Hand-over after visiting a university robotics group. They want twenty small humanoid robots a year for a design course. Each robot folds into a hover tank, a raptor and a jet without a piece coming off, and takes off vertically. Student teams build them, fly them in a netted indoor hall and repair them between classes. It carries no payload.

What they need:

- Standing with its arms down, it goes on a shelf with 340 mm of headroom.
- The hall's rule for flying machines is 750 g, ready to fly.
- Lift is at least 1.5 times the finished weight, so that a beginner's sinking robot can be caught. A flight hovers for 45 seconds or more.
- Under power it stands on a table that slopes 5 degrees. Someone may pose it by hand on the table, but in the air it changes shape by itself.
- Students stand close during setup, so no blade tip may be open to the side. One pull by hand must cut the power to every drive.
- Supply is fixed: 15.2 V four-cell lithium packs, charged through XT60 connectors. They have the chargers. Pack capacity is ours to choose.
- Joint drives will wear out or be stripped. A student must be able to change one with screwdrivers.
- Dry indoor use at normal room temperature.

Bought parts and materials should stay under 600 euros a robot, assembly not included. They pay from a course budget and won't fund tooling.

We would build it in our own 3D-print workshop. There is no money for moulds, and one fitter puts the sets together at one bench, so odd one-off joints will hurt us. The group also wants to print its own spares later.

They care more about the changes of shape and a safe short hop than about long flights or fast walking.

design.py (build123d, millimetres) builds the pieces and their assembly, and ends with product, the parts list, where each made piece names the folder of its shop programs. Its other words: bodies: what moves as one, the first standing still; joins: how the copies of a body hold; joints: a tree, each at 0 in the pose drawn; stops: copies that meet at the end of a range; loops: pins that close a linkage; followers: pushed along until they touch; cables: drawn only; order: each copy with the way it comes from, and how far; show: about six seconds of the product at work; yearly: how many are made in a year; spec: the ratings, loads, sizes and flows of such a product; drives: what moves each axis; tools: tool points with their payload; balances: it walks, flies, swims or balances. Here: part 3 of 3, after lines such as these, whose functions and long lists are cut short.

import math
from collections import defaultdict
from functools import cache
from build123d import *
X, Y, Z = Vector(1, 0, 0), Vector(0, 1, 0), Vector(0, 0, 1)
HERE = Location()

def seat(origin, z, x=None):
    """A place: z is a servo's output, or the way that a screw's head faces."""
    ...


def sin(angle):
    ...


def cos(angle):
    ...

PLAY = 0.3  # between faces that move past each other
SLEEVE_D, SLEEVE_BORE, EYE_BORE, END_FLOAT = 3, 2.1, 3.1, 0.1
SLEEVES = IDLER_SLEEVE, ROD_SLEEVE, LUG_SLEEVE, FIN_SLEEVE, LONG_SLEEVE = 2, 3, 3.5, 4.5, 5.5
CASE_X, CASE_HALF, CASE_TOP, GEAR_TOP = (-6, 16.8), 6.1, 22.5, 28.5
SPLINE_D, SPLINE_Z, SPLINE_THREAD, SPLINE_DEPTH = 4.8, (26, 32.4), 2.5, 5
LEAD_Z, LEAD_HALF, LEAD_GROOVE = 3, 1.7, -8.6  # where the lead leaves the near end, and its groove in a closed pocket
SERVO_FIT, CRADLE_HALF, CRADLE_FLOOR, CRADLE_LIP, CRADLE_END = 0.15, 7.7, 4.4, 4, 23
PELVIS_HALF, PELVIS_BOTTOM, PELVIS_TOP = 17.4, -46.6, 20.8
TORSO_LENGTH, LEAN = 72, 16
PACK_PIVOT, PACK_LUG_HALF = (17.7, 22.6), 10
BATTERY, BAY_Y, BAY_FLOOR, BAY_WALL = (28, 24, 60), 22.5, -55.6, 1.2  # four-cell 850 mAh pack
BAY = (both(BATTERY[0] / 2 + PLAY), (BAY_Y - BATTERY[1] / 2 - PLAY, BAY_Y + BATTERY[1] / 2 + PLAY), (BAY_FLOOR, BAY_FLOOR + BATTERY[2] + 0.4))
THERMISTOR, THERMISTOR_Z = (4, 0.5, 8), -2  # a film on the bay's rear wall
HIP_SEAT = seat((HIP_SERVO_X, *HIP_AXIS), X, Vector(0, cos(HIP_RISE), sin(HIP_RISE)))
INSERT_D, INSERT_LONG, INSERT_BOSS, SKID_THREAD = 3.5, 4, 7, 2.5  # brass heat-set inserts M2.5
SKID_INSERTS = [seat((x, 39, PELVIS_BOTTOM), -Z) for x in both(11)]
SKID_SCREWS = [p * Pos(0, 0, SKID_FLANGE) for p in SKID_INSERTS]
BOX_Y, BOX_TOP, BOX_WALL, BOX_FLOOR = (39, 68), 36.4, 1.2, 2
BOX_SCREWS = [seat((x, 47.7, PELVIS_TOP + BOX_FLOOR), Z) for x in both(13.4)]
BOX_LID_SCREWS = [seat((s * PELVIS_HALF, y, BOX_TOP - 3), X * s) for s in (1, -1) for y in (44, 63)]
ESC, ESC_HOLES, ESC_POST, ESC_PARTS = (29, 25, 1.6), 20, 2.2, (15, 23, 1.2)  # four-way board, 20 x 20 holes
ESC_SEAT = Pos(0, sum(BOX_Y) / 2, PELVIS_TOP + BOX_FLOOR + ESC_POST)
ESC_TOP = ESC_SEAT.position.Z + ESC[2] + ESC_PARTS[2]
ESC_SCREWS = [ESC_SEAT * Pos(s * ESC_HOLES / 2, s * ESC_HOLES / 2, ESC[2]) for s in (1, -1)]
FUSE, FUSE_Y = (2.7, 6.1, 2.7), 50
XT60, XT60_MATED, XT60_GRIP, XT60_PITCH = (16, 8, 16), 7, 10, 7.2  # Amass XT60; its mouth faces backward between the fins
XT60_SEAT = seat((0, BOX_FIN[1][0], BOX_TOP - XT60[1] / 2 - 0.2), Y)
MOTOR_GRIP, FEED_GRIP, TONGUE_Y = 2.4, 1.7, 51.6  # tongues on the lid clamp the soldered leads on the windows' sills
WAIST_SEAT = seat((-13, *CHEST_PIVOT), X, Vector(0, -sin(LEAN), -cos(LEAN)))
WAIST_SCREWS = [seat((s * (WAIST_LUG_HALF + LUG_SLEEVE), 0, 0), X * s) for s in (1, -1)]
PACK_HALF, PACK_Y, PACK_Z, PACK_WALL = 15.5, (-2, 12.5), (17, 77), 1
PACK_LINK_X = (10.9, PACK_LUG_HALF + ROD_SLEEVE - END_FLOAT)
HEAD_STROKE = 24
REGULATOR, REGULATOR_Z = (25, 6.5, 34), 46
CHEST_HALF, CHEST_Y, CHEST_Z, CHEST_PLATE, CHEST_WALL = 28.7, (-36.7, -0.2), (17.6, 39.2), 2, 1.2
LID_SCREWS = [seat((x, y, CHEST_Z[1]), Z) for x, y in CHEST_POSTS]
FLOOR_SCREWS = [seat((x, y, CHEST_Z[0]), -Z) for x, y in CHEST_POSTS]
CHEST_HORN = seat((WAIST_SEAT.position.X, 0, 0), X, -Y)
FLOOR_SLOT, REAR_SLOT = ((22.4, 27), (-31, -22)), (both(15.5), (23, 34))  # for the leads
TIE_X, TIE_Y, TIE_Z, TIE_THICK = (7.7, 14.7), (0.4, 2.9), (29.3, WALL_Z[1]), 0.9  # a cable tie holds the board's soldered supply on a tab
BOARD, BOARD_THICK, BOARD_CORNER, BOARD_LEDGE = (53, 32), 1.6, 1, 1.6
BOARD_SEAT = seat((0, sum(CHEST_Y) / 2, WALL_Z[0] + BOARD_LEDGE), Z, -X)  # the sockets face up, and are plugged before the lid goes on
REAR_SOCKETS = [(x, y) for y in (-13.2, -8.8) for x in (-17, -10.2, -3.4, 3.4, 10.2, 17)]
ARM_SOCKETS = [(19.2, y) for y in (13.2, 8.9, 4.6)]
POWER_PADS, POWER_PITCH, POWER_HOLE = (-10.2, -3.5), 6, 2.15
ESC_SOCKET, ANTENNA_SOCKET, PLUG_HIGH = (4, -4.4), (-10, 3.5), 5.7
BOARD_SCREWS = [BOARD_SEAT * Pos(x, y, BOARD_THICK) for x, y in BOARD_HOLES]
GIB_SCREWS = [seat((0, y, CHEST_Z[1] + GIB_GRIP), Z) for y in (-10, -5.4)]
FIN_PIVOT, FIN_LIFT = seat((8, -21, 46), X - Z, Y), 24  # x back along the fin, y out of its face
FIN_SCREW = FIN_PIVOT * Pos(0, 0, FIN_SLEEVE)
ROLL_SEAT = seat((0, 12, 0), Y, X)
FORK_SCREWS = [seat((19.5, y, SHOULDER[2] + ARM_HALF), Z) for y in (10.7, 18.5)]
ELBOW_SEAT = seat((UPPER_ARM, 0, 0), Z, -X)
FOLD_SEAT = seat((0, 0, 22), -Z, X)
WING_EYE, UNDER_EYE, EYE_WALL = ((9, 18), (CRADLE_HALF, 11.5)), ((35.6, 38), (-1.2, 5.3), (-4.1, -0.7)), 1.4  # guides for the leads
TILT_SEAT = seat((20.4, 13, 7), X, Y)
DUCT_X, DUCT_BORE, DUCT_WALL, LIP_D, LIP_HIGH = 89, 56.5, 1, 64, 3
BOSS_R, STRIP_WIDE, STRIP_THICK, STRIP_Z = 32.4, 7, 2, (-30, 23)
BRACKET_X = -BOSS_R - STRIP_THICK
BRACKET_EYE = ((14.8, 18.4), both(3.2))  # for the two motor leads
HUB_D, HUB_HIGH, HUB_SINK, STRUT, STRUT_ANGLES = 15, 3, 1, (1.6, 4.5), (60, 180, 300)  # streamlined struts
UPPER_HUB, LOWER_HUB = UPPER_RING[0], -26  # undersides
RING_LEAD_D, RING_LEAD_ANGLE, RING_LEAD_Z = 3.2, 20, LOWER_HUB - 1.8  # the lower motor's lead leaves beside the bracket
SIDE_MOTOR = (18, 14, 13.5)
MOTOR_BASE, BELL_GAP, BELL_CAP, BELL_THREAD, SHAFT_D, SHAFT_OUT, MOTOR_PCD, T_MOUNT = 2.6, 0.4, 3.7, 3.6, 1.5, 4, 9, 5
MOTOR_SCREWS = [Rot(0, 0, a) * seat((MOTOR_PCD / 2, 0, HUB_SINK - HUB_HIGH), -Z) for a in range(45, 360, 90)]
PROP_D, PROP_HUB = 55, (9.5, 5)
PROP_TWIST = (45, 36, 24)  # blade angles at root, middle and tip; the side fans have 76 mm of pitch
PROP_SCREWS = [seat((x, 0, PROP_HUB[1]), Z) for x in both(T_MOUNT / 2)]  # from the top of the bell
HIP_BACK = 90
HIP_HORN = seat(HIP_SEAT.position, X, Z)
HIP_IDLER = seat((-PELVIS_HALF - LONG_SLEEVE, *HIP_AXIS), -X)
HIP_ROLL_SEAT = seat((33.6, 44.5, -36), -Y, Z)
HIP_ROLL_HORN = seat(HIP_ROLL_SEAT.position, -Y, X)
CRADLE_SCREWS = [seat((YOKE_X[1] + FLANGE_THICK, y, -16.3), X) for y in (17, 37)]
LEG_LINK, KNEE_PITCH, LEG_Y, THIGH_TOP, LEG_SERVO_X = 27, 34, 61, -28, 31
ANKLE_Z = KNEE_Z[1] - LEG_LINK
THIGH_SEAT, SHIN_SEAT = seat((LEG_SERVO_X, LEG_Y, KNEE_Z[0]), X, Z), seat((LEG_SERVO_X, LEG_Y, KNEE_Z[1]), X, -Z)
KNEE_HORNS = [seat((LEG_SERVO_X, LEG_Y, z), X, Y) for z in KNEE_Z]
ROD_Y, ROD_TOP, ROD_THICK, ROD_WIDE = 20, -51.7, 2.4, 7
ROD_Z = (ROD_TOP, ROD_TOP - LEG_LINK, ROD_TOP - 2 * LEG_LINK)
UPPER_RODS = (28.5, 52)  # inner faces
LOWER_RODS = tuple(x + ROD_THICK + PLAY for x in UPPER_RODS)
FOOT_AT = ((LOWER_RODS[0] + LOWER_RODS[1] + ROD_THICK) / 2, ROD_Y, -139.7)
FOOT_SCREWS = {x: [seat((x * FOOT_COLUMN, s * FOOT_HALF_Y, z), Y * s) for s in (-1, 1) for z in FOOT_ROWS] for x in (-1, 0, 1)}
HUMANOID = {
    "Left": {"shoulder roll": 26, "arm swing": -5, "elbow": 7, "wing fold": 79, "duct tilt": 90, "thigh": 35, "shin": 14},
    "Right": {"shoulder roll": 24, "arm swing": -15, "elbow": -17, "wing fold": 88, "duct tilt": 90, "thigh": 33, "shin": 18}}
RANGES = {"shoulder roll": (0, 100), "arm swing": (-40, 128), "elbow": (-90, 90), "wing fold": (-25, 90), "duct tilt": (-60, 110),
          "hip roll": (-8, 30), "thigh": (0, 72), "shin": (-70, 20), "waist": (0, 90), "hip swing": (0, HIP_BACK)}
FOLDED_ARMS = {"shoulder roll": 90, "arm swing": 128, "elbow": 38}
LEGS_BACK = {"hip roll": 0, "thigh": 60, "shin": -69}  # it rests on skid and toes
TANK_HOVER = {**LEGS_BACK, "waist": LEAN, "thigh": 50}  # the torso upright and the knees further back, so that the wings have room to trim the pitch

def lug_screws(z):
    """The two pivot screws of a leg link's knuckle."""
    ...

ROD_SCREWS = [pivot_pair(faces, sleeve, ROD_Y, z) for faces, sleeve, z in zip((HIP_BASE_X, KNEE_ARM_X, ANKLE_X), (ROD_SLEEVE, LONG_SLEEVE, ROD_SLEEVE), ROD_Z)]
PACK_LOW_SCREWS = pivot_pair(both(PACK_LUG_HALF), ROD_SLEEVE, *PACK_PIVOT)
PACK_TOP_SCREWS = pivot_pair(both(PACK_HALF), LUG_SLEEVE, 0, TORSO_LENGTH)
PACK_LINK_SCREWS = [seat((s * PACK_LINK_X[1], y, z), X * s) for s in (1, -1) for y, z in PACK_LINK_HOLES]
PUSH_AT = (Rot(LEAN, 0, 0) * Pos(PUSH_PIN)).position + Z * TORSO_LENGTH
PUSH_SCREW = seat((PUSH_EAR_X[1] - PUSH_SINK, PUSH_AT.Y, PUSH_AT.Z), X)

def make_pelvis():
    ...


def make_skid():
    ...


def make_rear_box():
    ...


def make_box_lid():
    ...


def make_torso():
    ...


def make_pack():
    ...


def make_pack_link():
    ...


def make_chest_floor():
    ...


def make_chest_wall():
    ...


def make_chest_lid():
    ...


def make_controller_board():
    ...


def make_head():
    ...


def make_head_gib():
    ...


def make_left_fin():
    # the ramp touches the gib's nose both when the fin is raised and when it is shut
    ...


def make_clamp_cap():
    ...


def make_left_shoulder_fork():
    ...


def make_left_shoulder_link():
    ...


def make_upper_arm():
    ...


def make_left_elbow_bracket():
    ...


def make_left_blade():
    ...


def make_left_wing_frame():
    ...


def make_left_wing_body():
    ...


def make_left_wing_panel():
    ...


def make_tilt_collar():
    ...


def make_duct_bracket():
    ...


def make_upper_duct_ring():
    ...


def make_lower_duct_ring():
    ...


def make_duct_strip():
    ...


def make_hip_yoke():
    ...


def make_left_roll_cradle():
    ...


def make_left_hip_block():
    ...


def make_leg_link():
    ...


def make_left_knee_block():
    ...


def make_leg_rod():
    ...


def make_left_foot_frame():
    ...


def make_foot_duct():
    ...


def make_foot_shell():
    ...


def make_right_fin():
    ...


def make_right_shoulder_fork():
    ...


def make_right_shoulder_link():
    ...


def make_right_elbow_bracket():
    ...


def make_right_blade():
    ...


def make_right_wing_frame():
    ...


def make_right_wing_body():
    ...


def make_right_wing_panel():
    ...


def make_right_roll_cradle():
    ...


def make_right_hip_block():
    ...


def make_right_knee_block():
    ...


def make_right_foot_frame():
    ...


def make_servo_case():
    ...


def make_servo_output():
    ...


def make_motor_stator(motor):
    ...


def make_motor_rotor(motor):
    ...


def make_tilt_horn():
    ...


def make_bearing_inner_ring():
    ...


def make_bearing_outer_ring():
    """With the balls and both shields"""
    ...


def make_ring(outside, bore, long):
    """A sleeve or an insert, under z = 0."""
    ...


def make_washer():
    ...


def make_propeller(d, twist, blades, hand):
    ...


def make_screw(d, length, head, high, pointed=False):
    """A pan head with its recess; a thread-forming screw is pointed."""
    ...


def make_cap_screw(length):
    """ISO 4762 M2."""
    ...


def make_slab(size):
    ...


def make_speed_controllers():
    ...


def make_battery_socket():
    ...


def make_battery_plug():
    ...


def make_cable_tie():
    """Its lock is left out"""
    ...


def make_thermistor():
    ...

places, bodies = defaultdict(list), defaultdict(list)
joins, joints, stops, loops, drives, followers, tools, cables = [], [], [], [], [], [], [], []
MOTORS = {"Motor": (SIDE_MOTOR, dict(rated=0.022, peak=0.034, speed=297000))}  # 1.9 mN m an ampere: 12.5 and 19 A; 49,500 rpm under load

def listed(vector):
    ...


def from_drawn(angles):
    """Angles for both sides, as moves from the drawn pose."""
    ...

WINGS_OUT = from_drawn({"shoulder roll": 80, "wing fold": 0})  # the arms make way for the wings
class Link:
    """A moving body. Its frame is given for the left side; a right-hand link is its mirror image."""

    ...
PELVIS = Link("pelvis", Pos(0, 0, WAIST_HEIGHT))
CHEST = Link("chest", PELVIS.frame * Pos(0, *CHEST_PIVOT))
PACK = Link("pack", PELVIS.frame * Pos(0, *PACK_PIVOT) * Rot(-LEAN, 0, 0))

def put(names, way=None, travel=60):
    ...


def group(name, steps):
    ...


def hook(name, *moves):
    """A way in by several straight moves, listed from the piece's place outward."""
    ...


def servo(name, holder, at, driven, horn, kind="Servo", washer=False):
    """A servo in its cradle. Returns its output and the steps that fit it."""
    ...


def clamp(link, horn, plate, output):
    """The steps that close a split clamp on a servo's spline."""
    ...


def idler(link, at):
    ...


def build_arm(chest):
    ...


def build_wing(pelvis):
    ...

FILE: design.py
def build_leg(yoke):
    side, out, pose = yoke.side.lower(), yoke.way(axis="x"), HUMANOID[yoke.side]
    bend, step = (Pos(0, LEG_LINK * sin(pose[name]), LEG_LINK * (1 - cos(pose[name]))) for name in ("thigh", "shin"))
    hip, knee, foot = yoke.child("hip", HERE), yoke.child("knee", bend), yoke.child("foot", bend * step * Pos(FOOT_AT))
    thigh, shin = knee.child("thigh", THIGH_SEAT * Rot(0, 0, pose["thigh"])), knee.child("shin", SHIN_SEAT * Rot(0, 0, pose["shin"]))
    upper_rods = hip.child("thigh rods", seat((0, ROD_Y, ROD_Z[0]), X, -Z) * Rot(0, 0, pose["thigh"]))
    lower_rods = knee.child("shin rods", seat((0, ROD_Y, ROD_Z[1]), X, -Z) * Rot(0, 0, pose["shin"]))
    yoke.hinge(f"{side} hip roll", hip, HIP_ROLL_SEAT, "hip roll")
    hip.hinge(f"{side} thigh pivot", thigh, seat((LEG_SERVO_X, LEG_Y, THIGH_TOP), X), "thigh")
    thigh.hinge(f"{side} thigh", knee, HERE, "thigh", -1)
    knee.hinge(f"{side} shin", shin, SHIN_SEAT, "shin", after={"hip swing": 0})
    shin.hinge(f"{side} ankle", foot, Pos(LEG_LINK, 0, 0), "shin", -1)
    rod_copies = []
    for rods, faces, top, bottom, z, kind in ((upper_rods, UPPER_RODS, hip, knee, ROD_Z[0], "thigh"), (lower_rods, LOWER_RODS, knee, foot, ROD_Z[1], "shin")):
        for place, x in zip(("inner", "outer"), faces):
            one = Link(f"{rods.name[:-1]} {place}", rods.frame * Pos(0, 0, x), rods.side)
            top.hinge(one.name, one, seat((x, ROD_Y, z), X), kind)
            one.loop(bottom, (LEG_LINK, 0, ROD_THICK / 2))
            rod_copies.append(put(one.add("Leg rod"), out * (1 if place == "outer" else -1), 10))
    cradle_copy, hip_block, knee_block = yoke.add("roll cradle", handed=True), hip.add("hip block", handed=True), knee.add("knee block", handed=True)
    roll, roll_steps = servo(f"{side} hip roll", yoke, HIP_ROLL_SEAT, hip, HIP_ROLL_HORN)
    upper, thigh_steps = servo(f"{side} thigh", thigh, HERE, knee, KNEE_HORNS[0])
    lower, shin_steps = servo(f"{side} shin", shin, HERE, knee, KNEE_HORNS[1])
    shells = []
    for x in (1, -1):
        shells += [put(foot.add("Foot shell", Rot(0, 0, 90 - 90 * x)), out * x, 30), *foot.screws("Screw 2x6", FOOT_SCREWS[x])]
    leg_leads(yoke, hip, thigh, knee, shin)
    return [
        group(f"{side} foot", [
            put(foot.add("Foot duct")),
            put(foot.add("foot frame", handed=True), Z, 50), *foot.screws("Screw 2x6", FOOT_SCREWS[0]), *shells]),
        group(f"{side} thigh", [put(thigh.add("Leg link")), *thigh_steps]),
        group(f"{side} shin", [put(shin.add("Leg link")), *shin_steps]),
        group(f"{side} knee", [
            put(knee_block), put(f"@{side} thigh", Y, 30), *clamp(knee, KNEE_HORNS[0], knee_block, upper), *idler(thigh, HERE),
            put(f"@{side} shin", Y, 30), *clamp(knee, KNEE_HORNS[1], knee_block, lower), *idler(shin, HERE)]),
        group(f"{side} leg", [
            put(cradle_copy), *roll_steps,
            hook(hip_block, out * -3, Z * -40), *clamp(hip, HIP_ROLL_HORN, hip_block, roll), *idler(yoke, HIP_ROLL_SEAT),
            put(f"@{side} knee", Y, 60), *thigh.pivots(8, LUG_SLEEVE, [THIGH_SEAT.inverse() * p for p in lug_screws(THIGH_TOP)]),
            put(f"@{side} foot", -Z, 40), *shin.pivots(8, LUG_SLEEVE, [SHIN_SEAT.inverse() * p for p in lug_screws(ANKLE_Z)]),
            *(rod_copies[k] for k in (2, 0, 1, 3)),
            *hip.pivots(8, ROD_SLEEVE, ROD_SCREWS[0]), *knee.pivots(10, LONG_SLEEVE, ROD_SCREWS[1]),
            *foot.pivots(8, ROD_SLEEVE, [Pos(FOOT_AT).inverse() * p for p in ROD_SCREWS[2]])]),
        put(f"@{side} leg", -Z, 60), *yoke.screws("Screw 2x8", CRADLE_SCREWS)]


def build_head(chest, pack):
    head = Link("head", chest.frame)
    joints.append(dict(name="head slide", type="slide", on="chest", moves="head", at=listed(chest.point((0, 0, CHEST_Z[1]))), axis=[0, -1, 0], range=[0, HEAD_STROKE]))
    loops.append(dict(between=["head", "pack"], type="slot", at=listed(pack.point(PUSH_AT)), axis=[1, 0, 0], along=[0, 0, 1]))
    runner, gib, fins = head.add("Head"), chest.add("Head gib"), []
    for side in ("Left", "Right"):
        own = head.on(side)
        fin = own.child("fin", FIN_PIVOT * Rot(0, 0, FIN_LIFT) * FIN_PIVOT.inverse())
        own.hinge(fin.name, fin, FIN_PIVOT)
        joints[-1]["range"] = [-FIN_LIFT, 0]
        copy = fin.add("fin", handed=True)
        followers.append(dict(joint=fin.name, between=[copy, gib], toward=-1))
        fins += [put(copy, own.way(FIN_PIVOT * Rot(-90, 0, 0)), 20), *own.pivots(10, FIN_SLEEVE, [FIN_SCREW])]
    return [
        group("head", [put(runner), put(gib, Z, 20), *fins]),
        put(chest.add("Chest lid"), Z, 20), *chest.screws("Screw 2x6", LID_SCREWS),
        put("@head", Z, 30), *chest.screws("Screw 2x8", GIB_SCREWS)]


def build_chest(chest, pack):
    """The chest, open above."""
    forks = [step for own in (chest, chest.on("Right")) for step in (put(own.add("shoulder fork", handed=True), Z, 20), *own.screws("Screw 2x8", FORK_SCREWS))]
    return [
        group("chest", [put(chest.add("Chest wall")), *forks]),
        put("@chest", Z, 40), *chest.screws("Screw 2x6", FLOOR_SCREWS), *pack.pivots(8, LUG_SLEEVE, PACK_TOP_SCREWS),
        put(chest.add("Controller board", BOARD_SEAT), Z, 20), *chest.screws("Screw 2x8", BOARD_SCREWS)]


def build():
    """Places every copy, and returns the order of assembly."""
    pelvis, chest, pack = PELVIS, CHEST, PACK
    yoke, torso = Link("hip yoke", pelvis.frame), Link("torso", pelvis.frame)
    pelvis.hinge("hip swing", yoke, HIP_SEAT, "hip swing", after={**WINGS_OUT, **from_drawn(LEGS_BACK)})
    pelvis.hinge("waist pivot", torso, seat((0, 0, 0), X), "waist")
    torso.hinge("waist", chest, WAIST_SEAT, "waist", -1)
    pelvis.hinge("pack pivot", pack, seat((0, *PACK_PIVOT), X), "waist")
    pack.loop(chest, (0, 0, TORSO_LENGTH))
    base, yoke_copy, floor = pelvis.add("Pelvis"), yoke.add("Hip yoke"), chest.add("Chest floor")
    swing, swing_steps = servo("hip swing", pelvis, HIP_SEAT, yoke, HIP_HORN, "Strong servo")
    waist, waist_steps = servo("waist", torso, WAIST_SEAT, chest, CHEST_HORN, "Strong servo")
    box, inlet = pelvis.add("Rear box"), pelvis.add("Battery socket", XT60_SEAT)
    shell, regulator = pack.add("Pack"), pack.add("Regulator", Pos(0, PACK_Y[1] - PACK_WALL - REGULATOR[1] / 2, REGULATOR_Z))
    controllers, fuse = pelvis.add("Speed controllers", ESC_SEAT), pelvis.add("Fuse", Pos(0, FUSE_Y, ESC_TOP + FUSE[2] / 2))
    film = pelvis.add("Thermistor", Pos(0, BAY[1][1] + PLAY - THERMISTOR[1] / 2, THERMISTOR_Z))
    inserts, tie = [pelvis.add("Insert", at) for at in SKID_INSERTS], chest.add("Cable tie")
    joins.extend([[inlet, box, "glue"], [film, base, "glue"], [tie, "Chest wall-1", "tie"], *([insert, base, "press"] for insert in inserts)])
    joins.extend([[regulator, shell, "glue"], [fuse, controllers, "glue"]])  # by foam tape
    stops.extend([*(dict(joint="hip swing", at=at, between=[yoke_copy, base]) for at in RANGES["hip swing"]), dict(joint="pack pivot", at=RANGES["waist"][1], between=[shell, base])])
    links = [put(pack.add("Pack link", Pos(x, 0, 0)), X * s, 10) for s, x in ((1, PACK_LINK_X[0]), (-1, -PACK_LINK_X[1]))]
    body_leads(pelvis, torso, pack, chest)
    return [
        put(base), put(inserts, -Z, 10), put(film, Z, 30), *swing_steps,
        hook(yoke_copy, Z * -5, Y * 4.6, Z * -40), *clamp(yoke, HIP_HORN, yoke_copy, swing), *pelvis.pivots(10, LONG_SLEEVE, [HIP_IDLER]),
        put(box, Z, 20), *pelvis.screws("Screw 2x6", BOX_SCREWS),
        put(controllers, Z, 30), *pelvis.screws("Screw 2x6", ESC_SCREWS), put(fuse, Z, 20), put(inlet, Z, 20),  # soldered together on the bench
        group("pack", [put(shell), put(regulator, -pack.way(axis="y"), 20), *links, *pack.screws("Screw 2x6", PACK_LINK_SCREWS), *pack.screws("Screw 2x12", [PUSH_SCREW])]),
        put("@pack", Z, 40), *pelvis.pivots(8, ROD_SLEEVE, PACK_LOW_SCREWS),
        group("torso", [
            put(torso.add("Torso")), *waist_steps,
            hook(floor, Y * 3, Z * 40), *clamp(chest, CHEST_HORN, floor, waist), *idler(torso, WAIST_SEAT)]),
        put("@torso", Z, 40), *pelvis.pivots(8, LUG_SLEEVE, WAIST_SCREWS),
        *build_chest(chest, pack),
        *build_wing(pelvis), *build_wing(pelvis.on("Right")),
        *build_leg(yoke), *build_leg(yoke.on("Right")),
        *build_arm(chest), *build_arm(chest.on("Right")),
        {**put(tie), "in_place": "tied"},  # the two lids go on when every lead is plugged or soldered
        hook(pelvis.add("Box lid"), Z * 7.5, Y * 40), *pelvis.screws("Screw 2x6", BOX_LID_SCREWS), *build_head(chest, pack),
        put(pelvis.add("Battery", Pos(0, BAY_Y, BAY_FLOOR + BATTERY[2] / 2)), -Z, 70), put(pelvis.add("Skid"), -Z, 10), *pelvis.screws("Skid screw", SKID_SCREWS),
        hook(pelvis.add("Battery plug", XT60_SEAT), Y * (XT60_MATED + 0.5), Z * 20)]


# Rails
#   15.2 V, 26 A in hover and 76 A at most, for 5 s a flight: battery -> XT60 plug -> speed controllers. Pulling the plug stops every drive.
#     A 10 A fuse guards the thin feed from there to the regulator; no other thin wire carries the battery's voltage.
#   6 V, 15 A: regulator -> two soldered pads of the controller board -> its 18 servo sockets. All stalled they take 12 x 0.7 + 6 x 1 = 14.4 A.
#   5 V, 1 A, from the speed controllers -> 3.3 V on the board, for the radio controller, the pulse driver and the inertial sensor.
# Each servo has a three-wire lead to a socket of its own: 16 take their pulses from the pulse driver, two from the controller.
# The servos' plugs are cut off; the leads are spliced to length (320 mm at most) and crimped into keyed PicoBlade plugs.
# Each side motor (10.3 A in hover) is soldered to one 30 A way of the four-way speed controller, which limits it to 19 A and lies under the box's vents.
# An eight-wire lead carries four throttles, ground, 5 V, telemetry and the battery's thermistor to the board. Like all flight packs the battery has
# no cut-out: after 60 s, under 13.2 V in hover or over 60 C the controller lands under power, then lets the servos go and calls for the plug to be pulled.
# Plug and balance lead are reached from behind, so the battery is charged in place; two screws in brass inserts let it out.
# Pitch is trimmed by sweeping the wings, roll by the fans' speeds, and yaw by tilting the ducts opposite ways.
# With more than 25 degrees of tilt the wing is swept forward onto its stop.
# The plugs on the leads' ends, the bridges and the battery's balance lead are left out
# A lead is its cores' diameter, and for each core its colour and its place in the section, in diameters.
FLAT, ROUND = [(0, -1), (0, 0), (0, 1)], [(-0.5, -0.29), (0, 0.58), (0.5, -0.29)]
SERVO_COLOURS = ("#6e3418 plastic", "#cf3a1c plastic", "#f07c22 plastic")  # ground, 6 V, pulse
SERVO_LEAD, ARM_LEAD = (0.9, SERVO_COLOURS, ROUND), (1, SERVO_COLOURS, FLAT)  # 28 and 26 AWG
MOTOR_LEAD = (1.3, 3 * ["black plastic"], ROUND)  # fine-stranded 22 AWG in thin FEP
FEED, SERVO_SUPPLY, BATTERY_LEAD = ([(d, [f"{colour} rubber"], [(0, 0)]) for colour in ("red", "black")] for d in (1.8, 2.4, 3.2))  # 20, 16 and 14 AWG
SENSOR_LEAD = (0.6, 2 * ["black plastic"], [(-0.5, 0), (0.5, 0)])
THROTTLE_LEAD, ANTENNA = ((d, ["grey plastic"], [(0, 0)]) for d in (2, 1.2))  # eight cores, and a coaxial cable, each drawn as one
LANE_X, LANE_Y = (5.2, 3.1), (-0.6, 1.5, 3.6)  # through the pack, side by side
# Under the rear box the battery's leads bow outward, which gives the slack to pull the plug: points and headings
BATTERY_BOW = [((7, 33, 16), (-0.2, 1, 0.8)), ((5, 45, 19), (0.2, 1, 0)), ((13, 56.5, 19), (0.7, 1, 0)), ((13.5, 69, 17.5), (-0.7, 1, -0.3)), ((4, 78.5, 17.5), (-0.6, 1, 0.6))]


def lead(kind, *stations, backward=False):
    """Lays the cores of a lead side by side through (link, point) or (link, point, direction). A flat lead is laid backward, from its plug."""
    d, colours, section = kind
    stations = [(link, p, *(-v for v in way)) for link, p, *way in stations[::-1]] if backward else stations
    points = [link.point(p) for link, p, *_ in stations]
    cores, last = [dict(d=d, finish=colour, through=[]) for colour in colours], None
    for k, (link, _, *way) in enumerate(stations):
        before, after = points[max(k - 1, 0)], points[min(k + 1, len(points) - 1)]
        heading = link.point(way[0]) - link.point((0, 0, 0)) if way else sum(((b - a).normalized() for a, b in ((before, points[k]), (points[k], after)) if a != b), Vector())
        heading = heading.normalized()
        # the section is carried round each bend without twisting
        side = Plane((0, 0, 0), z_dir=heading).x_dir if last is None else side - (last + heading) * (side.dot(heading) / (1 + last.dot(heading)))
        last = heading
        for core, (u, v) in zip(cores, section):
            core["through"].append([link.name, listed(points[k] + (side * u + heading.cross(side) * v) * d), listed(heading)])
    cables.extend(cores)


def outlet(link, at=HERE, aside=0):
    """Where a servo's lead leaves its case; in a closed pocket it turns aside at once."""
    return link, (at * Pos(CASE_X[0], 0, LEAD_Z)).position, Plane(at).y_dir * aside - Plane(at).x_dir


def socket(chest, x, y, high=PLUG_HIGH):
    """The top of a plug, x from the chest's middle."""
    return chest, (BOARD_SEAT * Pos(-x, y, BOARD_THICK + high)).position, -Z


def to_rear_socket(chest, k):
    """Through the chest's back, under the pack's ears. Lanes 0 to 5."""
    column, row = k % 3, k // 3
    end = socket(chest, *REAR_SOCKETS[6 * row + 5 - column])
    x = min(end[1].X, TIE_X[1] - 2.3) + (1.1 if row else -1.1)
    over = [(chest, ((x + end[1].X) / 2, -6, 33.4))] if row else []
    return [(chest, (x, sum(TIE_Y) / 2, 30.5 + row / 2), -Y + Z * 0.15), *over, end]


def to_board(pelvis, k):
    """Up behind the wing frame, in an arch that gives slack for the waist, and loose through the pack past its upper pivot."""
    pack, column, layer = PACK.on(pelvis.side), k % 3, k // 3
    x, y, down = 19.2 + 2.2 * column, 37.2 + 2.2 * layer, 13.8 - 2.1 * (2 * column + layer)
    lane = (LANE_X[layer], LANE_Y[column])
    return [(pelvis, (x, y, 8), Z), (pelvis, (x, y, 32), Z), (pelvis, ((x + down) / 2, y + 4, 47 + 2.5 * column), -X), (pelvis, (down, 36.7, 36.5), -Z - Y * 0.28),
            (pelvis, (lane[0] + 0.5, 31, 23.2 + 2 * column), -Y), (pack, (*lane, PACK_Z[0]), Z), (pack, (*lane, 57), Z), (pack, (lane[0] + 1.5, lane[1] - 2, TORSO_LENGTH), Z), *to_rear_socket(CHEST.on(pelvis.side), k)]


def arm_leads(chest, shoulder, arm):
    """They hang in loops, long enough for the raised and the folded arm. The swing servo's goes round the back, since the arm folds shut on the fork in front."""
    def into_chest(k):
        end = socket(chest, *ARM_SOCKETS[k])
        x, y = sum(FLOOR_SLOT[0]) / 2 + 0.6, FLOOR_SLOT[1][0] + 1.9 + 2.6 * k
        return [(chest, (x + 2, y + 3, 7 + 2 * k)), (chest, (x, y, CHEST_Z[0] - 1), Z), (chest, (x, y, end[1].Z), Z), (chest, ((x + end[1].X) / 2, (y + end[1].Y) / 2, end[1].Z + 3.6), -X), end]

    for k, way in enumerate((
            [outlet(arm, ELBOW_SEAT), (arm, (56.5, -6, 3)), (arm, (52, -13, -1)), (arm, (40, -11, -9)), (arm, (20, -6, -12)), (chest, (39, 11, 1)), (chest, (36, -4, -9)), (chest, (33, -17, -12)), (chest, (30, -25, -4))],
            [outlet(arm), (arm, (-11, 6, 3)), (arm, (-6, 14, 0)), (arm, (1, 12, -9)), (arm, (-2, -8, -9)), (chest, (39, -3, -6)), (chest, (35, -15, -6))],
            [outlet(shoulder, ROLL_SEAT), (chest, (30.5, 14, 17)), (chest, (31, 7, 7)), (chest, (31, -8, 3))])):
        lead(ARM_LEAD, *way, *into_chest(k), backward=True)


def wing_leads(pelvis, wing, duct):
    """The motor leads are tied to a strut and run through three eyes. They sag for the tilt, and arch for the fold."""
    eye = lambda x: (wing, (x, sum(WING_EYE[1]) / 2, FOLD_SEAT.position.Z + CRADLE_FLOOR - 1), Z)
    lead(SERVO_LEAD, outlet(wing, FOLD_SEAT), (wing, (-10.5, 3.5, 19)), (wing, (-7.5, 10.5, 19)), (pelvis, (24.5, 30, 19.5)), (pelvis, (22.5, 37, 23)), *to_board(pelvis, 4)[1:])
    lead(SERVO_LEAD, outlet(wing, TILT_SEAT, 1.5), (wing, (24.1, 5.6, 14), Z), (wing, (24.3, 8.5, 18)), (wing, (19.5, 9.8, 20)), eye(16.8),
         (wing, (17, 4.5, 42)), (pelvis, (33, 39, 55)), (pelvis, (19, 43, 58)), *to_board(pelvis, 5)[3:])
    base, eye_y, grip_z = SIDE_MOTOR[0] / 2 - 0.5, -sum(BRACKET_EYE[0]) / 2, ESC_TOP + MOTOR_GRIP / 2
    upper = [(duct, (-base, -1.5, UPPER_HUB + HUB_HIGH + 1.5), -X - Y * 0.4), (duct, (-16, -3, UPPER_HUB + 2.5)), (duct, (-24.5, -13, 1.2))]
    hole = Vector(DUCT_BORE / 2 + 0.5, 0, RING_LEAD_Z).rotate(Axis.Z, 180 + RING_LEAD_ANGLE)
    lower = [(duct, (-base, -1.5, LOWER_HUB + HUB_HIGH + 1.5), -X - Y * 0.4), (duct, (-15, -3, LOWER_HUB + 2)), (duct, hole, hole - Z * hole.Z), (duct, (-32.5, -12.5, -21), Z), (duct, (-27.5, eye_y, -7), Z)]
    for k, inside in enumerate((upper, lower)):
        y, z, x, pad_y = UNDER_EYE[1][0] + 1.7 + 3.1 * k, sum(UNDER_EYE[2]) / 2, 10.8 + 3 * k, 53.5 + 3.5 * k
        lead(MOTOR_LEAD, *inside, (duct, (BRACKET_X + STRIP_THICK / 2, eye_y, 1.5 - 3 * k), -X),
             (wing, (49.5, y + 10.5, -14.5), -Z - X * 0.3), (wing, (46.5, y + 5.5, -19.5), -Y - X * 0.4), (wing, (43.5, y + 0.5, -14), Z), (wing, (43, y, -7.5), Z),
             (wing, (sum(UNDER_EYE[0]) / 2, y, z), -X), (wing, (21, y + 7.7, z - 0.3), -X), (wing, (x, 9.8 + 0.6 * k, 5), Z), eye(x),
             (wing, (x, 8, 46 - k)), (pelvis, (29, pad_y - 4, 55 - k)), (pelvis, (24.5, pad_y + 2.5, 47)), (pelvis, (23, pad_y + 1, 35), -Z),
             (pelvis, (PELVIS_HALF, pad_y, grip_z), -X), (pelvis, (ESC[0] / 2 - 2.5, pad_y, ESC_TOP), -X - Z * 0.5))

def leg_leads(yoke, hip, thigh, knee, shin):
    pelvis = PELVIS.on(yoke.side)
    over_hip = lambda k: [(hip, (28 + 2.3 * k, 70, -22)), (yoke, (25.5 + 2.3 * k, 58, -8)), (pelvis, (21 + 2.2 * k, 43, -3.5))]
    lead(SERVO_LEAD, outlet(yoke, HIP_ROLL_SEAT), (hip, (38, 42, -46.5)), (hip, (45, 42, -41)), (yoke, (44.5, 42, -21)), (yoke, (35, 43, -12)), (pelvis, (26, 39, -3)), *to_board(pelvis, 2))
    lead(SERVO_LEAD, outlet(thigh), (knee, (34, 69, -67)), (knee, (33, 75, -58)), (thigh, (15, -12, 0)), *over_hip(1), *to_board(pelvis, 1))
    lead(SERVO_LEAD, outlet(shin), (knee, (33, 68, -77)), (knee, (30, 76, -67)), (thigh, (12, -13, -2.5)), *over_hip(0), *to_board(pelvis, 0))


def body_leads(pelvis, torso, pack, chest):
    top, face, rear = BAY_FLOOR + BATTERY[2], ESC_SEAT.position.Y - ESC[1] / 2, ESC_SEAT.position.Y + ESC[1] / 2
    pin = lambda x, along, up=0: (XT60_SEAT * Pos(x, 0, along)).position + Z * up
    # 63 mm of lead dip into the shaft, where the folded waist takes 38
    dip = lambda x, y: [(pelvis, (x, BOX_Y[0] + BOX_WALL / 2, ESC_TOP + FEED_GRIP / 2), -Y), (pelvis, (x, 33.8, 22.8), -Z), (pelvis, (x, 38.4, 13), -Z), (pelvis, (x, 32.6, 7), -Y),
                        (pelvis, (x, 27, 13), Z), (pelvis, (x, 26.9, 23)), (pack, (x, y, PACK_Z[0]), Z)]
    lead(SERVO_LEAD, outlet(pelvis, HIP_SEAT, 1.5), (pelvis, (HIP_SEAT * Pos(LEAD_GROOVE + 1.3, 7, LEAD_Z)).position), (pelvis, (-5.5, 39.5, -2)), (pelvis, (6, 40, 1)), (pelvis, (16, 39.8, 2)), *to_board(pelvis, 3))
    lead(SERVO_LEAD, outlet(torso, WAIST_SEAT), (chest, (-6, 5, 12)), (chest, (-1.5, 7, 16.5)), (chest, (-6, 8, 21.5)), (chest, (-14, 7.5, 25.5)), *to_rear_socket(chest.on("Right"), 3))
    lead(SENSOR_LEAD, (pelvis, (0, BAY[1][1], THERMISTOR_Z + THERMISTOR[2] / 2), Z), (pelvis, (-3.2, 35, 10)), (pelvis, (-4.6, 35, 24)), (pelvis, (-4.6, BOX_Y[0], ESC_TOP + FEED_GRIP / 2), Y), (pelvis, (-4.6, face + 3, ESC_TOP)))
    lead(THROTTLE_LEAD, (pelvis, (0, face + 4, ESC_TOP + FEED_GRIP / 2), -Y), *dip(0, LANE_Y[1]), (pack, (0, LANE_Y[1], TORSO_LENGTH - 2), Z), (chest, (0, 1, 30), -Y + Z * 0.3), (chest, (-0.6, -7, 32.8), -Y - X * 0.3),
         socket(chest, -ESC_SOCKET[0], ESC_SOCKET[1])[:2])
    lead(ANTENNA, (socket(chest, -ANTENNA_SOCKET[0], ANTENNA_SOCKET[1], 1.5)[:2] + (-Y,)), (chest, (6, -32, 28), -X), (chest, (-13, -33, 31), -X))
    for k, s in enumerate((1, -1)):
        x, pad = s * XT60_PITCH / 2, socket(chest, -POWER_PADS[0] + s * POWER_PITCH / 2, POWER_PADS[1], 0)
        bow = [(pelvis.on("Left" if s > 0 else "Right"), *station) for station in BATTERY_BOW]
        lead(BATTERY_LEAD[k], (pelvis, (2 * x, 25, top), Y * 0.6 + Z), *bow, (pelvis, pin(x, XT60_GRIP - 4, -XT60[1] / 2), Z))
        lead(BATTERY_LEAD[k], (pelvis, pin(x, -XT60[2]), -Y - Z * 0.5), (pelvis, (x, rear - 7, ESC_TOP), -Y - Z * 0.8))
        start = (0.5, FUSE_Y - FUSE[1] / 2, ESC_TOP + FUSE[2] / 2 + 0.6) if s > 0 else (-2, face + 1.5, ESC_TOP + 0.5)
        lead(FEED[k], (pelvis, start, -Y), *dip(2 * s, 5.8), (pack, (2 * s, 6.4, REGULATOR_Z - REGULATOR[2] / 2), Z))
        lead(SERVO_SUPPLY[k], (pack, (8, PACK_Y[1] - PACK_WALL - REGULATOR[1], 56 + 4 * k), Z - Y), (pack, (7.8, 2.6 * k - 1.6, 72), Z - Y * 0.2), (chest, (sum(TIE_X) / 2 + 1.8 * s, sum(TIE_Y) / 2, REAR_SLOT[1][1] - 1.3), -Y),
             (chest, (pad[1].X, -8, 34), -Y), (chest, pad[1] + Z * 5, -Z), pad)


def copies(piece, shape):
    return [place * shape for place in places[piece]]


def tapping(length):
    return make_screw(2, length, 3.8, 1.66, pointed=True)


order = build()

if __name__ == "__main__":
    assembly = Compound(children=[
        *copies("Pelvis", make_pelvis()),  # Pelvis
        *copies("Skid", make_skid()),  # Skid
        *copies("Rear box", make_rear_box()),  # Rear box
        *copies("Box lid", make_box_lid()),  # Box lid
        *copies("Torso", make_torso()),  # Torso
        *copies("Pack", make_pack()),  # Pack
        *copies("Pack link", make_pack_link()),  # Pack link
        *copies("Chest floor", make_chest_floor()),  # Chest floor
        *copies("Chest wall", make_chest_wall()),  # Chest wall
        *copies("Chest lid", make_chest_lid()),  # Chest lid
        *copies("Controller board", make_controller_board()),  # Controller board
        *copies("Head", make_head()),  # Head
        *copies("Head gib", make_head_gib()),  # Head gib
        *copies("Clamp cap", make_clamp_cap()),  # Clamp cap
        *copies("Upper arm", make_upper_arm()),  # Upper arm
        *copies("Tilt collar", make_tilt_collar()),  # Tilt collar
        *copies("Duct bracket", make_duct_bracket()),  # Duct bracket
        *copies("Upper duct ring", make_upper_duct_ring()),  # Upper duct ring
        *copies("Lower duct ring", make_lower_duct_ring()),  # Lower duct ring
        *copies("Duct strip", make_duct_strip()),  # Duct strip
        *copies("Hip yoke", make_hip_yoke()),  # Hip yoke
        *copies("Leg link", make_leg_link()),  # Leg link
        *copies("Leg rod", make_leg_rod()),  # Leg rod
        *copies("Foot duct", make_foot_duct()),  # Foot duct
        *copies("Foot shell", make_foot_shell()),  # Foot shell
        *copies("Left fin", make_left_fin()),  # Left fin
        *copies("Right fin", make_right_fin()),  # Right fin
        *copies("Left shoulder fork", make_left_shoulder_fork()),  # Left shoulder fork
        *copies("Right shoulder fork", make_right_shoulder_fork()),  # Right shoulder fork
        *copies("Left shoulder link", make_left_shoulder_link()),  # Left shoulder link
        *copies("Right shoulder link", make_right_shoulder_link()),  # Right shoulder link
        *copies("Left elbow bracket", make_left_elbow_bracket()),  # Left elbow bracket
        *copies("Right elbow bracket", make_right_elbow_bracket()),  # Right elbow bracket
        *copies("Left blade", make_left_blade()),  # Left blade
        *copies("Right blade", make_right_blade()),  # Right blade
        *copies("Left wing frame", make_left_wing_frame()),  # Left wing frame
        *copies("Right wing frame", make_right_wing_frame()),  # Right wing frame
        *copies("Left wing body", make_left_wing_body()),  # Left wing body
        *copies("Right wing body", make_right_wing_body()),  # Right wing body
        *copies("Left wing panel", make_left_wing_panel()),  # Left wing panel
        *copies("Right wing panel", make_right_wing_panel()),  # Right wing panel
        *copies("Left roll cradle", make_left_roll_cradle()),  # Left roll cradle
        *copies("Right roll cradle", make_right_roll_cradle()),  # Right roll cradle
        *copies("Left hip block", make_left_hip_block()),  # Left hip block
        *copies("Right hip block", make_right_hip_block()),  # Right hip block
        *copies("Left knee block", make_left_knee_block()),  # Left knee block
        *copies("Right knee block", make_right_knee_block()),  # Right knee block
        *copies("Left foot frame", make_left_foot_frame()),  # Left foot frame
        *copies("Right foot frame", make_right_foot_frame()),  # Right foot frame
        *copies("Servo case", make_servo_case()),  # Servo case
        *copies("Servo output", make_servo_output()),  # Servo output
        *copies("Strong servo case", make_servo_case()),  # Strong servo case
        *copies("Strong servo output", make_servo_output()),  # Strong servo output
        *copies("Tilt horn", make_tilt_horn()),  # Tilt horn
        *copies("Tilt bearing inner ring", make_bearing_inner_ring()),  # Tilt bearing inner ring
        *copies("Tilt bearing outer ring", make_bearing_outer_ring()),  # Tilt bearing outer ring
        *copies("Motor stator", make_motor_stator(SIDE_MOTOR)),  # Motor stator
        *copies("Motor rotor", make_motor_rotor(SIDE_MOTOR)),  # Motor rotor
        *copies("Propeller CW", make_propeller(PROP_D, PROP_TWIST, 5, -1)),  # Propeller CW
        *copies("Propeller CCW", make_propeller(PROP_D, PROP_TWIST, 5, 1)),  # Propeller CCW
        *copies("Battery", make_slab(BATTERY)),  # Battery
        *copies("Regulator", make_slab(REGULATOR)),  # Regulator
        *copies("Speed controllers", make_speed_controllers()),  # Speed controllers
        *copies("Fuse", make_slab(FUSE)),  # Fuse
        *copies("Battery socket", make_battery_socket()),  # Battery socket
        *copies("Battery plug", make_battery_plug()),  # Battery plug
        *copies("Thermistor", make_thermistor()),  # Thermistor
        *copies("Sleeve 3x2", make_ring(SLEEVE_D, SLEEVE_BORE, IDLER_SLEEVE)),  # Sleeve 3x2
        *copies("Sleeve 3x3", make_ring(SLEEVE_D, SLEEVE_BORE, ROD_SLEEVE)),  # Sleeve 3x3
        *copies("Sleeve 3x3.5", make_ring(SLEEVE_D, SLEEVE_BORE, LUG_SLEEVE)),  # Sleeve 3x3.5
        *copies("Sleeve 3x4.5", make_ring(SLEEVE_D, SLEEVE_BORE, FIN_SLEEVE)),  # Sleeve 3x4.5
        *copies("Sleeve 3x5.5", make_ring(SLEEVE_D, SLEEVE_BORE, LONG_SLEEVE)),  # Sleeve 3x5.5
        *copies("Insert", make_ring(INSERT_D, SKID_THREAD, INSERT_LONG)),  # Insert
        *copies("Washer", make_washer()),  # Washer
        *copies("Cable tie", make_cable_tie()),  # Cable tie
        *copies("Screw 2x6", tapping(6)),  # Screw 2x6
        *copies("Screw 2x8", tapping(8)),  # Screw 2x8
        *copies("Screw 2x10", tapping(10)),  # Screw 2x10
        *copies("Screw 2x12", tapping(12)),  # Screw 2x12
        *copies("Spline screw", make_screw(SPLINE_THREAD, 5, 5, 2.1)),  # Spline screw
        *copies("Skid screw", make_screw(SKID_THREAD, 6, 5, 2.1)),  # Skid screw
        *copies("Motor screw", make_cap_screw(4)),  # Motor screw
        *copies("Propeller screw", make_cap_screw(8)),  # Propeller screw
    ])


def mode(waist=0, hip=0, seconds=1, **sides):
    """A step of the show."""
    return {"move": {"waist": waist, "hip swing": hip, **from_drawn(sides)}, "seconds": seconds}


def fans(turns):
    """Each fan turned the way that blows downward."""
    return {"upper fan": -360 * turns, "lower fan": 360 * turns}


def printed(name):
    """ABS is the lightest filament; the rings that carry the hot lift motors are sintered nylon."""
    return {"folder": name.lower().replace(" ", "_"), "material": "PA12" if name.endswith("duct ring") else "ABS", "finish": "#f2f0ec plastic"}


def tapped(d, pitch, start, end):
    return {"male": False, "d": d, "pitch": pitch, "from": listed(start), "to": listed(end)}


def servo_pieces(kind, name, grams):
    thread = tapped(SPLINE_THREAD, 0.45, Z * SPLINE_Z[1], Z * (SPLINE_Z[1] - SPLINE_DEPTH))
    return {f"{kind} case": {"bought": name, "finish": "#1c1b1a plastic", "material": "PC", "grams": grams - 0.6},
            f"{kind} output": {"bought": name, "finish": "brass", "material": "brass", "grams": 0.6, "threads": [thread]}}


def motor_pieces(kind, name, grams):
    top, sink = Z * MOTORS[kind][0][2], Z * (HUB_HIGH - HUB_SINK)
    base = [tapped(2, 0.4, p.position + sink, p.position + sink + Z * MOTOR_BASE) for p in MOTOR_SCREWS]
    bell = [tapped(2, 0.4, top + X * p.position.X, top + X * p.position.X - Z * BELL_THREAD) for p in PROP_SCREWS]
    return {f"{kind} stator": {"bought": name, "finish": "#1a2350 paint", "material": "aluminium", "grams": grams[0], "threads": base},
            f"{kind} rotor": {"bought": name, "finish": "#1f2f8a paint", "material": "aluminium", "grams": grams[1], "threads": bell}}


INLET = "battery connector Amass XT60, socket and angled plug, 60 A for a minute"
BEARING = "thin-section ball bearing 6703-ZZ, 17 x 23 x 4"
PRINTED = [
    "Pelvis", "Skid", "Rear box", "Box lid", "Torso", "Pack", "Pack link", "Chest floor", "Chest wall", "Chest lid", "Head", "Head gib", "Clamp cap",
    "Upper arm", "Tilt collar", "Duct bracket", "Upper duct ring", "Lower duct ring", "Duct strip", "Hip yoke", "Leg link", "Leg rod", "Foot duct", "Foot shell",
    *(f"{side} {name}" for side in HUMANOID for name in (
        "fin", "shoulder fork", "shoulder link", "elbow bracket", "blade", "wing frame", "wing body", "wing panel", "roll cradle", "hip block", "knee block", "foot frame"))]

product = {
    "name": "Transforming VTOL humanoid robot",
    "yearly": 20,
    "pieces": {
        **{name: printed(name) for name in PRINTED},
        "Controller board": {"folder": "controller_board", "material": "FR4", "finish": "green plastic"},
        **servo_pieces("Servo", "metal-gear micro servo MG90S, 6 V, 0.22 N m", 13.4),
        **servo_pieces("Strong servo", "high-torque metal-gear micro servo with two ball bearings, case 22.8 x 12.2 x 28.5, 6 V, 0.34 N m", 14),  # a taller case doesn't go into the forks
        "Tilt horn": {"bought": "aluminium servo horn, two arms, 4.8 mm spline, trimmed to 13 mm", "finish": "aluminium", "material": "aluminium", "grams": 0.8},
        **{f"Tilt bearing {ring} ring": {"bought": BEARING, "finish": "steel", "material": "bearing steel 100Cr6", "grams": grams} for ring, grams in (("inner", 1.4), ("outer", 2.6))},
        **motor_pieces("Motor", "brushless outrunner motor 1406 5000 kV, 15.2 V 20 A", (6.9, 4.8)),
        **{f"Propeller {hand}": {"bought": f"five-blade propeller 63 mm {hand}, pitch 76 mm, T-mount, trimmed to 55 mm", "finish": "#e8432a plastic", "material": "PC", "grams": 1.1} for hand in ("CW", "CCW")},
        "Battery": {"bought": "LiPo battery pack 4S 15.2 V 850 mAh 100C", "finish": "dark grey plastic", "material": "PVC", "grams": 84},
        "Battery socket": {"bought": INLET, "finish": "black plastic", "material": "PA6", "grams": 3.4},
        "Battery plug": {"bought": INLET, "finish": "black plastic", "material": "PA6", "grams": 3.1},
        "Thermistor": {"bought": "film thermistor NTC 10k", "finish": "brown plastic", "material": "PC", "grams": 0.1},
        "Regulator": {"bought": "switching regulator module (UBEC) 7 to 26 V in, 6 V 15 A out, with current limit", "finish": "black plastic", "material": "PVC", "grams": 15},
        "Speed controllers": {"bought": "four-way brushless speed controller 30 A 17.4 V, 20 x 20, with current limit, telemetry and a 5 V 1 A supply", "finish": "black plastic", "material": "FR4", "grams": 8},
        "Fuse": {"bought": "fuse 10 A 32 V, 2410, in heat-shrink sleeve", "finish": "black plastic", "material": "PVC", "grams": 0.2},
        **{f"Sleeve 3x{length}": {"bought": f"brass spacer sleeve {SLEEVE_D} x {SLEEVE_BORE} x {length}", "finish": "brass", "material": "brass"} for length in SLEEVES},
        "Insert": {"bought": "INSERT M2.5x4"},
        "Washer": {"bought": "ISO7089 M2"},
        "Cable tie": {"bought": "cable tie 2.5 x 100", "finish": "white plastic", "material": "PA6", "grams": 0.1},
        **{f"Screw 2x{length}": {"bought": f"TAPPING 2x{length}"} for length in (6, 8, 10, 12)},
        "Spline screw": {"bought": "ISO7045 M2.5x5"},
        "Skid screw": {"bought": "ISO7045 M2.5x6"},
        # The propeller screws pass through polycarbonate, and the motor screws in the nylon rings lie close to it, so both are locked dry, with no liquid
        "Motor screw": {"bought": "ISO4762 M2x4"},  # with a nylon locking patch
        "Propeller screw": {"bought": "ISO4762 M2x8", "finish": "blackened steel"},  # with a nylon locking patch
    },
    "bodies": dict(bodies),
    "joins": joins,
    "joints": joints,
    "loops": loops,
    "stops": stops,
    "followers": followers,  # the fins shut by their own weight, since the chest stays level
    "drives": drives,
    "tools": tools,
    "balances": True,  # it stands on held servos, and swings its legs back only while it hovers
    "cables": cables,
    "order": order,
    "show": [  # each stance has the feet under the weight, and each hover the ducts over it
        mode(**{"shoulder roll": 60, "arm swing": 30, "elbow": -30, "thigh": 50, "shin": 15}, seconds=0.6),
        mode(**{"wing fold": 0, "duct tilt": 0, "shoulder roll": 90, "thigh": 40, "shin": 0}, seconds=0.8),
        mode(waist=90, **FOLDED_ARMS, **{"thigh": 15, "shin": -50}, seconds=1.4),  # raptor
        mode(**{"wing fold": -4.5, "arm swing": 40, "elbow": -25, "thigh": 35, "shin": 0}, **fans(3), seconds=1.4),  # it lifts off
        mode(hip=45, **{"hip roll": 10, "wing fold": 1.5, "thigh": 50, "shin": -35}, **fans(5), seconds=0.6),  # the hips roll only with the feet in the air
        mode(hip=HIP_BACK, **TANK_HOVER, **{"wing fold": -1, "shoulder roll": 40}, **fans(7), seconds=0.6),  # hover tank
        mode(waist=30, hip=HIP_BACK, **{"wing fold": -4, "shoulder roll": 90}, **fans(9), seconds=0.6),
        mode(waist=90, hip=HIP_BACK, **LEGS_BACK, **FOLDED_ARMS, **{"wing fold": -14.5}, **fans(12), seconds=0.9),  # jet
        mode(waist=90, hip=HIP_BACK, **{"duct tilt": 20}, **fans(14), seconds=0.5),
    ],
    "spec": {"grams": 750, "volts": 15.2},
}
